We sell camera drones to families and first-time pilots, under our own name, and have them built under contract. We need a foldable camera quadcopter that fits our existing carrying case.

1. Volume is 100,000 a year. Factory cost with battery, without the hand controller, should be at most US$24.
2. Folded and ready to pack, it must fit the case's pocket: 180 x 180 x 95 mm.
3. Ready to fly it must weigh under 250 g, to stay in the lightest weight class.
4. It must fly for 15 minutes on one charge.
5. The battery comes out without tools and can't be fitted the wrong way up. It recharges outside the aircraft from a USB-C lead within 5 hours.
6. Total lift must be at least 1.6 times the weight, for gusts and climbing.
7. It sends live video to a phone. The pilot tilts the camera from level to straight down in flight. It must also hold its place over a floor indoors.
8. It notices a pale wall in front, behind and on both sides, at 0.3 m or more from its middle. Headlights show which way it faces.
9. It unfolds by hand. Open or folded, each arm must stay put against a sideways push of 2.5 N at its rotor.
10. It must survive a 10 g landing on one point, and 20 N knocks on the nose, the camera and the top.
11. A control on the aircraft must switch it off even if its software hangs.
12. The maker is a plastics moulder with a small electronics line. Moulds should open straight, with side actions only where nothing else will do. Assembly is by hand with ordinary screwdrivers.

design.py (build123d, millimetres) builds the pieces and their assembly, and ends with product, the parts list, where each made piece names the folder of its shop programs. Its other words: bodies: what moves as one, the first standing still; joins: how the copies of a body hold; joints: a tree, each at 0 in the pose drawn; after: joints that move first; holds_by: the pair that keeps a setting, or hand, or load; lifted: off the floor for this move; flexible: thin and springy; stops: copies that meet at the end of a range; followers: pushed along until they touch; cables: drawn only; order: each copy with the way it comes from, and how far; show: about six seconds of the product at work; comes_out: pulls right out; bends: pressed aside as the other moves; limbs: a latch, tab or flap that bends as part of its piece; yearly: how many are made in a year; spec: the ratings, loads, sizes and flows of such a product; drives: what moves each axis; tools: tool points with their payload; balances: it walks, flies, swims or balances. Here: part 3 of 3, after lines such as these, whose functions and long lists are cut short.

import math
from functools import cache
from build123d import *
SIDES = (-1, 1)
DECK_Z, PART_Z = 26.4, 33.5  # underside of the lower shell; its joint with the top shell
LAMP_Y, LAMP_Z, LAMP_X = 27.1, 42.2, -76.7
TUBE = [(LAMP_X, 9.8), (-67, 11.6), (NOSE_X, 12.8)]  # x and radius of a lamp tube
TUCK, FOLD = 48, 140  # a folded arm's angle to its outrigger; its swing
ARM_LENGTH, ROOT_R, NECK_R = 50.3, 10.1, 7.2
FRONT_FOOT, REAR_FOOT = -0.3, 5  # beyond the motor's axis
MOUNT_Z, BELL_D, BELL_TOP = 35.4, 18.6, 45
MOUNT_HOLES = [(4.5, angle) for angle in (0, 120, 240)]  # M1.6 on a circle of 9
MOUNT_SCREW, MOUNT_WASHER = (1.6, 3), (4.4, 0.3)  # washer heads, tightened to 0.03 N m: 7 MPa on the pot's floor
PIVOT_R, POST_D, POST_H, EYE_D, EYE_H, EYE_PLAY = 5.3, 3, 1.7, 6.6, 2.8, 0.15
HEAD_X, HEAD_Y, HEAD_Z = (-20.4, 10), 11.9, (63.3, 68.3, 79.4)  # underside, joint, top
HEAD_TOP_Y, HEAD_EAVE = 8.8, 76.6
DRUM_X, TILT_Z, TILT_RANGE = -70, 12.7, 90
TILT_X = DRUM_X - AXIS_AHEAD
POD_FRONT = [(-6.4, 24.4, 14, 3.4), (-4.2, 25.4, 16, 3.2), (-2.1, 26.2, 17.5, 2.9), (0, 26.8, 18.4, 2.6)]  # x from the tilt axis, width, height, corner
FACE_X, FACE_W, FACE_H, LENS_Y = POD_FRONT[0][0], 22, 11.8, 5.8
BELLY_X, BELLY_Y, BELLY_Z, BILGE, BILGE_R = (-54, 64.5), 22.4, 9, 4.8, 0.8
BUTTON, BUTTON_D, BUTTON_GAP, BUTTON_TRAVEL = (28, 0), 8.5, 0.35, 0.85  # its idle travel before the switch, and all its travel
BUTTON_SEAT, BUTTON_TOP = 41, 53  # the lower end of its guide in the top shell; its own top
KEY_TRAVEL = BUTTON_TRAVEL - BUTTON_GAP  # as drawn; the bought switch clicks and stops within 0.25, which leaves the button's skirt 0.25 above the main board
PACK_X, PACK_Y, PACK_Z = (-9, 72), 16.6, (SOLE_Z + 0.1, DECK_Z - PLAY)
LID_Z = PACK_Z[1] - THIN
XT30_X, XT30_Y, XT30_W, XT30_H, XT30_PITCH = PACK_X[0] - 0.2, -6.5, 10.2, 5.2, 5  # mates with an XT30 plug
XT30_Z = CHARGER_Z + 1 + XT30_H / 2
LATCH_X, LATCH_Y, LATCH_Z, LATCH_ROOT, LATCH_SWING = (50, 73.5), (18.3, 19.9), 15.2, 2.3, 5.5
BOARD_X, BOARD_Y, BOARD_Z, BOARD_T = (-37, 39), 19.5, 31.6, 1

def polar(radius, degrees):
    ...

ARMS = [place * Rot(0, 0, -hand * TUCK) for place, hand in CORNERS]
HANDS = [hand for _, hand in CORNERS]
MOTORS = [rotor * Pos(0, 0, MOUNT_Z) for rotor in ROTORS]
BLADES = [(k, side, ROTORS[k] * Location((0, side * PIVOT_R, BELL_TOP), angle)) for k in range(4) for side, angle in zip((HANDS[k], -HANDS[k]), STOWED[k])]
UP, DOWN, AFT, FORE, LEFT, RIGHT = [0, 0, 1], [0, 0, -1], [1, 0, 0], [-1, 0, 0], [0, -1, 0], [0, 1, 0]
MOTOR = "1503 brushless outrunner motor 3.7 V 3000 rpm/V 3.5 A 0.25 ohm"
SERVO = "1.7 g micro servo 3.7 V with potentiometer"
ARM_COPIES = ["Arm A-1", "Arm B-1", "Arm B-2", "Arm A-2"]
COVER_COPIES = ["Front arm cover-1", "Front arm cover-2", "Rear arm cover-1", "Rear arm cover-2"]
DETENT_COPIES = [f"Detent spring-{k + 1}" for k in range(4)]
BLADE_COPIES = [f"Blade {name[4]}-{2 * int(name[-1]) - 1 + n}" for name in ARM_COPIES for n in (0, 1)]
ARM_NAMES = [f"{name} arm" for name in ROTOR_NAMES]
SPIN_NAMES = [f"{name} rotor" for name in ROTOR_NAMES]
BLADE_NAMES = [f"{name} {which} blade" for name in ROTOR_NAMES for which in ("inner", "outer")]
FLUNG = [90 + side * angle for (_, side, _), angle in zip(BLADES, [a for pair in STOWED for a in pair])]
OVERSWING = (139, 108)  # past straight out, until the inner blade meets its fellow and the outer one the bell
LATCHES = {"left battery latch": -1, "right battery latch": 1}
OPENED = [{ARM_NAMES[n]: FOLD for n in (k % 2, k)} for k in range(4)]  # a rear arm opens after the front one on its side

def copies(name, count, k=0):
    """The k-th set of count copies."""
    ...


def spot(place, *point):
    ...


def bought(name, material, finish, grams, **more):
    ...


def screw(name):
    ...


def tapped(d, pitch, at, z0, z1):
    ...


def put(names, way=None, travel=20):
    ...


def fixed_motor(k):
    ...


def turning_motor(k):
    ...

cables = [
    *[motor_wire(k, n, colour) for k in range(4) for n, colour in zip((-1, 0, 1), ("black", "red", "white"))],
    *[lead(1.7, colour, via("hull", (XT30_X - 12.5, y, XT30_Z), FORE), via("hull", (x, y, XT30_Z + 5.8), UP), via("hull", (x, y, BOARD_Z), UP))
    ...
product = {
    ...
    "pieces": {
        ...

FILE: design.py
        "Motor base": bought(MOTOR, "aluminium", "black anodised aluminium", 0.6, threads=[tapped(1.6, 0.35, polar(*hole), 0, 2) for hole in MOUNT_HOLES]),
        "Motor stator": bought(MOTOR, "electrical steel M270-35A", "steel", 1.7),
        "Motor winding": bought(MOTOR, "copper", "copper", 1.3),
        "Motor bearing": bought(MOTOR, "steel", "steel", 0.15),
        "Motor bell": bought(MOTOR, "aluminium", "aluminium", 1.4, threads=[tapped(2, 0.4, (0, side * PIVOT_R), BELL_TOP - MOUNT_Z + POST_H, BELL_TOP - MOUNT_Z - 1.6) for side in SIDES]),
        "Motor magnets": bought(MOTOR, "steel", "nickel", 1.6),
        "Motor shaft": bought(MOTOR, "steel", "steel", 0.15),
        "Tilt servo": bought(SERVO, "PC", "#2448a0 plastic", 1.6),
        "Tilt servo shaft": bought(SERVO, "acetal (POM)", "white plastic", 0.1),
        "Camera module": bought("2 MP camera module 3.3 V with lead", "PC", "black plastic", 0.6),
        "Video module": bought("Wi-Fi video module 2.4 GHz 3.7 V 1 W for two cameras", "FR4", "#1c5a34 plastic", 2.2),
        "Cell": bought("lithium-polymer pouch cell 123060 3.7 V 2000 mAh 10C", "aluminium", "aluminium", 41),
        "Cell thermistor": bought("film NTC thermistor 10k B3950 with leads", "PET", "amber plastic", 0.05),
        "Battery plug": bought("XT30U-M plug 15 A", "PA6", "yellow plastic", 0.9),
        "Battery socket": bought("XT30PW-F socket 15 A", "PA6", "yellow plastic", 1.1),
        "Aerial": bought("wire aerial 2.4 GHz, 31 mm", "copper", "copper", 0.1),
        "Power switch": bought("tactile switch 4.2 x 3.2 x 2.5, 50 mA", "PA6", "steel", 0.05),
        "Power switch key": bought("tactile switch 4.2 x 3.2 x 2.5, 50 mA", "PA6", "black plastic", 0.01),
        **{name: screw("TAPPING 1.7x6") for name in ("Shell screw", "Nose screw", "Turret screw", "Cheek screw")},
        **{name: screw("TAPPING 1.7x5") for name in ("Belly screw", "Cover screw", "Board screw")},
        **{name: screw("TAPPING 1.4x6") for name in ("Turret cap screw", "Pod screw")},
        "Video screw": screw("TAPPING 1.4x5"),
        "Motor screw": bought("cross-recessed washer-head screw M1.6x3", "steel", "blackened steel", 0.11,
                              threads=[{"male": True, "d": MOUNT_SCREW[0], "pitch": 0.35, "from": [0, 0, 0], "to": [0, 0, -MOUNT_SCREW[1]]}]),
        "Blade screw": screw("ISO7045 M2x3"),
    },
    "bodies": {
        "hull": ["Lower shell-1"],
        **{ARM_NAMES[k]: [ARM_COPIES[k], COVER_COPIES[k], *copies("Cover screw", 3, k), *copies("Motor screw", 3, k), *fixed_motor(k)] for k in range(4)},
        **{SPIN_NAMES[k]: [*turning_motor(k), *copies("Blade screw", 2, k)] for k in range(4)},
        **{name: [copy] for name, copy in zip(BLADE_NAMES, BLADE_COPIES)},
        "camera": ["Camera pod front-1", "Camera pod back-1", "Camera faceplate-1", *copies("Pod screw", 2), "Tilt servo-1", "Camera module-1"],
        "battery": ["Battery tray-1", "Battery lid-1", "Cell-1", "Cell pad-1", "Cell thermistor-1", "Charge board-1", "Battery socket-1"],
        "button": ["Power button-1"],
        "switch key": ["Power switch key-1"],
    },
    "joins": [
        *[[f"Lamp {part}-{n}", "Nose-1", "glue"] for part in ("lens", "board") for n in (1, 2)],
        ["Turret reflector-1", "Turret cap-1", "glue"],
        ["Status lens-1", "Turret cap-1", "glue"],
        ["Camera faceplate-1", "Camera pod front-1", "glue"],
        ["Camera module-1", "Camera pod front-1", "glue"],
        ["Camera module-2", "Belly cover-1", "glue"],
        ["Barometer foam-1", "Main board-1", "glue"],
        ["Power switch-1", "Main board-1", "solder"],
        ["Aerial-1", "Main board-1", "solder"],
        ["Battery socket-1", "Charge board-1", "solder"],
        ["Cell pad-1", "Battery lid-1", "glue"],
        ["Cell thermistor-1", "Cell-1", "glue"],
        ["Battery lid-1", "Battery tray-1", "glue"],
        # Thread-locking compound on the screws that spin and shake: a cyanoacrylate grade for plastics, since anaerobic ones crack ABS
        *[[name, f"Motor bell-{k + 1}", "glue"] for k in range(4) for name in copies("Blade screw", 2, k)],
        *[[name, f"Motor base-{k + 1}", "glue"] for k in range(4) for name in copies("Motor screw", 3, k)],
    ],
    "joints": [
        *[{"name": ARM_NAMES[k], "type": "hinge", "on": "hull", "moves": ARM_NAMES[k], "at": spot(ARMS[k], 0, 0, PART_Z), "axis": [0, 0, -HANDS[k]], "range": [0, FOLD],
           "holds_by": [DETENT_COPIES[k], ARM_COPIES[k]], **({"after": OPENED[k - 2]} if k > 1 else {})} for k in range(4)],
        *[{"name": SPIN_NAMES[k], "type": "hinge", "on": ARM_NAMES[k], "moves": SPIN_NAMES[k], "at": spot(MOTORS[k], 0, 0, 4), "axis": [0, 0, -HANDS[k]],
           "after": {**OPENED[k], **{BLADE_NAMES[n]: FLUNG[n] for n in (2 * k, 2 * k + 1)}}} for k in range(4)],
        *[{"name": name, "type": "hinge", "on": SPIN_NAMES[k], "moves": name, "at": spot(place, 0, 0, 0.8), "axis": [0, 0, -side], "range": [0, flung + OVERSWING[side != HANDS[k]]],
           "holds_by": "load", "after": OPENED[k]} for name, (k, side, place), flung in zip(BLADE_NAMES, BLADES, FLUNG)],
        {"name": "camera tilt", "type": "hinge", "on": "hull", "moves": "camera", "at": [TILT_X, 0, TILT_Z], "axis": LEFT, "range": [0, TILT_RANGE]},
        # The quadcopter is picked up to pinch the latches
        {"name": "battery", "type": "slide", "on": "hull", "moves": "battery", "at": [30, 0, 18], "axis": AFT, "range": [0, 80], "comes_out": True, "lifted": True, "after": dict.fromkeys(LATCHES, LATCH_SWING),
         "holds_by": ["left battery latch", "Belly cover-1"]},
        # The button is lifted by the switch's spring
        {"name": "power button", "type": "slide", "on": "hull", "moves": "button", "at": [*BUTTON, BUTTON_SEAT], "axis": DOWN, "range": [0, BUTTON_TRAVEL], "holds_by": "hand"},
        {"name": "power switch", "type": "slide", "on": "hull", "moves": "switch key", "at": [*BUTTON, BOARD_Z + BOARD_T + 1.5], "axis": DOWN, "range": [0, KEY_TRAVEL]},
    ],
    "followers": [{"joint": "power switch", "between": ["Power switch key-1", "Power button-1"], "toward": -1}],
    "limbs": [{"name": name, "of": "Battery tray-1", "box": [[x, y, z] for x, y, z in zip((LATCH_X[0] + 0.6, LATCH_X[1] + 0.3), sorted((side * (PACK_Y + 0.5), side * (BELLY_Y + 0.5))), (LATCH_Z - 0.3, LID_Z + 0.3))],
               "at": [LATCH_X[0], side * sum(LATCH_Y) / 2, (LATCH_Z + LID_Z) / 2], "axis": [0, 0, -side], "range": [0, LATCH_SWING]} for name, side in LATCHES.items()],
    "stops": [
        *[{"joint": ARM_NAMES[k], "at": at, "between": [ARM_COPIES[k], "Lower shell-1"]} for k in range(4) for at in (0, FOLD)],
        {"joint": "battery", "at": 0, "between": ["Battery tray-1", "Belly cover-1"]},
        {"joint": "power button", "at": 0, "between": ["Power button-1", "Top shell-1"]},
        {"joint": "power button", "at": BUTTON_TRAVEL, "between": ["Power button-1", "Main board-1"]},
    ],
    "bends": [[leaf, arm] for leaf, arm in zip(DETENT_COPIES, ARM_COPIES)],
    "drives": [
        *[{"joint": SPIN_NAMES[k], "by": [f"Motor stator-{k + 1}", f"Motor magnets-{k + 1}"], "rated": 0.006, "peak": 0.011, "speed": 54000, "brake": False} for k in range(4)],
        {"joint": "camera tilt", "by": ["Tilt servo shaft-1", "Tilt servo-1"], "rated": 0.007, "peak": 0.012, "speed": 90, "brake": False},
    ],
    "tools": [{"on": "Camera module-1", "at": [TILT_X + FACE_X, LENS_Y, TILT_Z], "payload_kg": 0}],
    "balances": True,
    "cables": cables,
    "order": [
        *[{"group": ARM_NAMES[k], "steps": [
            put(ARM_COPIES[k]), put(fixed_motor(k) + turning_motor(k), UP), put(copies("Motor screw", 3, k), DOWN),
            put(COVER_COPIES[k], DOWN), put(copies("Cover screw", 3, k), DOWN, 35)]} for k in range(4)],
        {"group": "camera", "steps": [
            put("Camera pod front-1"), put("Camera faceplate-1", FORE), put("Camera module-1", AFT), put(["Tilt servo-1", "Tilt servo shaft-1"], AFT),
            put("Camera pod back-1", AFT), put(copies("Pod screw", 2), AFT, 25)]},
        {"group": "belly", "steps": [
            put("Belly cover-1"), put("Camera module-2", UP), put("Video module-1", UP), put(copies("Video screw", 2), UP)]},
        {"group": "main board", "steps": [put("Main board-1"), put(["Power switch-1", "Power switch key-1"], UP), put(["Aerial-1", "Barometer foam-1"], UP)]},
        {"group": "nose", "steps": [put("Nose-1"), put(copies("Lamp board", 2), AFT, 30), put(copies("Lamp lens", 2), FORE)]},
        {"group": "turret", "steps": [
            put("Turret base-1"), put("Turret board-1", UP), put("Turret cap-1", UP), put(copies("Turret cap screw", 2), DOWN, 25), put("Status lens-1", UP), put("Turret reflector-1", UP)]},
        {"group": "top", "steps": [
            put("Top shell-1"), put("@nose", FORE, 25), put(copies("Nose screw", 2), DOWN), put("@turret", UP), put(copies("Turret screw", 2), DOWN, 35)]},
        {"group": "battery", "steps": [
            put("Battery tray-1"), put("Charge board-1", UP), put("Battery socket-1", UP), put("Cell-1", UP), put(["Cell pad-1", "Cell thermistor-1"], UP), put("Battery lid-1", UP)]},
        put("Lower shell-1"),
        put("Left cheek-1", LEFT), put(copies("Cheek screw", 2), UP), put("@camera", RIGHT, 10), put("Right cheek-1", RIGHT), put(copies("Cheek screw", 2, 1), UP),
        # The battery plug is soldered to the main board on the bench; it hangs through the deck's window, and is then turned into its cradle
        put("@main board", UP), put(copies("Board screw", 4), UP), put("Battery plug-1", DOWN),
        put("@belly", DOWN, 30), put(copies("Belly screw", 6), DOWN, 30),
        *[put(f"@{name}", UP, 45) for name in ARM_NAMES], put(DETENT_COPIES, UP), put("Power button-1", UP),
        put("@top", UP, 30), put(copies("Shell screw", 8), DOWN, 35),
        put(BLADE_COPIES[0::2], UP), put(BLADE_COPIES[1::2], UP), put(copies("Blade screw", 8), UP),
        put("@battery", AFT, 90),
    ],
    "show": [
        {"move": {name: FOLD for name in ARM_NAMES[:2]}, "seconds": 0.9},
        {"move": {name: FOLD for name in ARM_NAMES[2:]}, "seconds": 0.9},
        {"move": {"power button": BUTTON_TRAVEL}, "seconds": 0.2},
        {"move": {"power button": 0}, "light": True, "seconds": 0.2},
        {"move": dict(zip(BLADE_NAMES, FLUNG)), "seconds": 0.6},
        {"move": {**{name: 1440 for name in SPIN_NAMES}, "camera tilt": TILT_RANGE}, "seconds": 2, "steady": True},
        {"move": {**{name: 2880 for name in SPIN_NAMES}, "camera tilt": 0}, "seconds": 2, "steady": True},
    ],
    "spec": {"size": [160, 160, 80], "grams": 185, "volts": 3.7, "watts": 28, "run_hours": 0.25, "loads": [
        # Full thrust with a fifth more for gusts; for a moment, a landing at 10 g on one foot, a hand on an arm, the button and the battery, and knocks of 10 g
        *[{"on": f"Motor base-{k + 1}", "newtons": 1.1, "way": UP} for k in (0, 2)],
        *[{"on": COVER_COPIES[k], "newtons": 20, "way": UP, "at": spot(ARMS[k], ARM_LENGTH + foot, 0, 0)} for k, foot in ((0, FRONT_FOOT), (2, REAR_FOOT))],
        {"joint": ARM_NAMES[0], "newtons": 20},
        {"joint": "power button", "newtons": 20},
        {"on": "Battery plug-1", "newtons": 30, "way": FORE, "at": [XT30_X, XT30_Y, XT30_Z]},
        {"on": "Nose-1", "newtons": 20, "way": DOWN, "at": [LAMP_X + 3, -LAMP_Y, LAMP_Z + TUBE[0][1]]},
        {"on": "Camera pod front-1", "newtons": 20, "way": UP, "at": [TILT_X - 0.5, 0, TILT_Z - POD_FRONT[-1][2] / 2]},
        {"on": "Turret cap-1", "newtons": 20, "way": AFT, "at": [HEAD_X[0], 0, HEAD_EAVE]},
    ]},
}
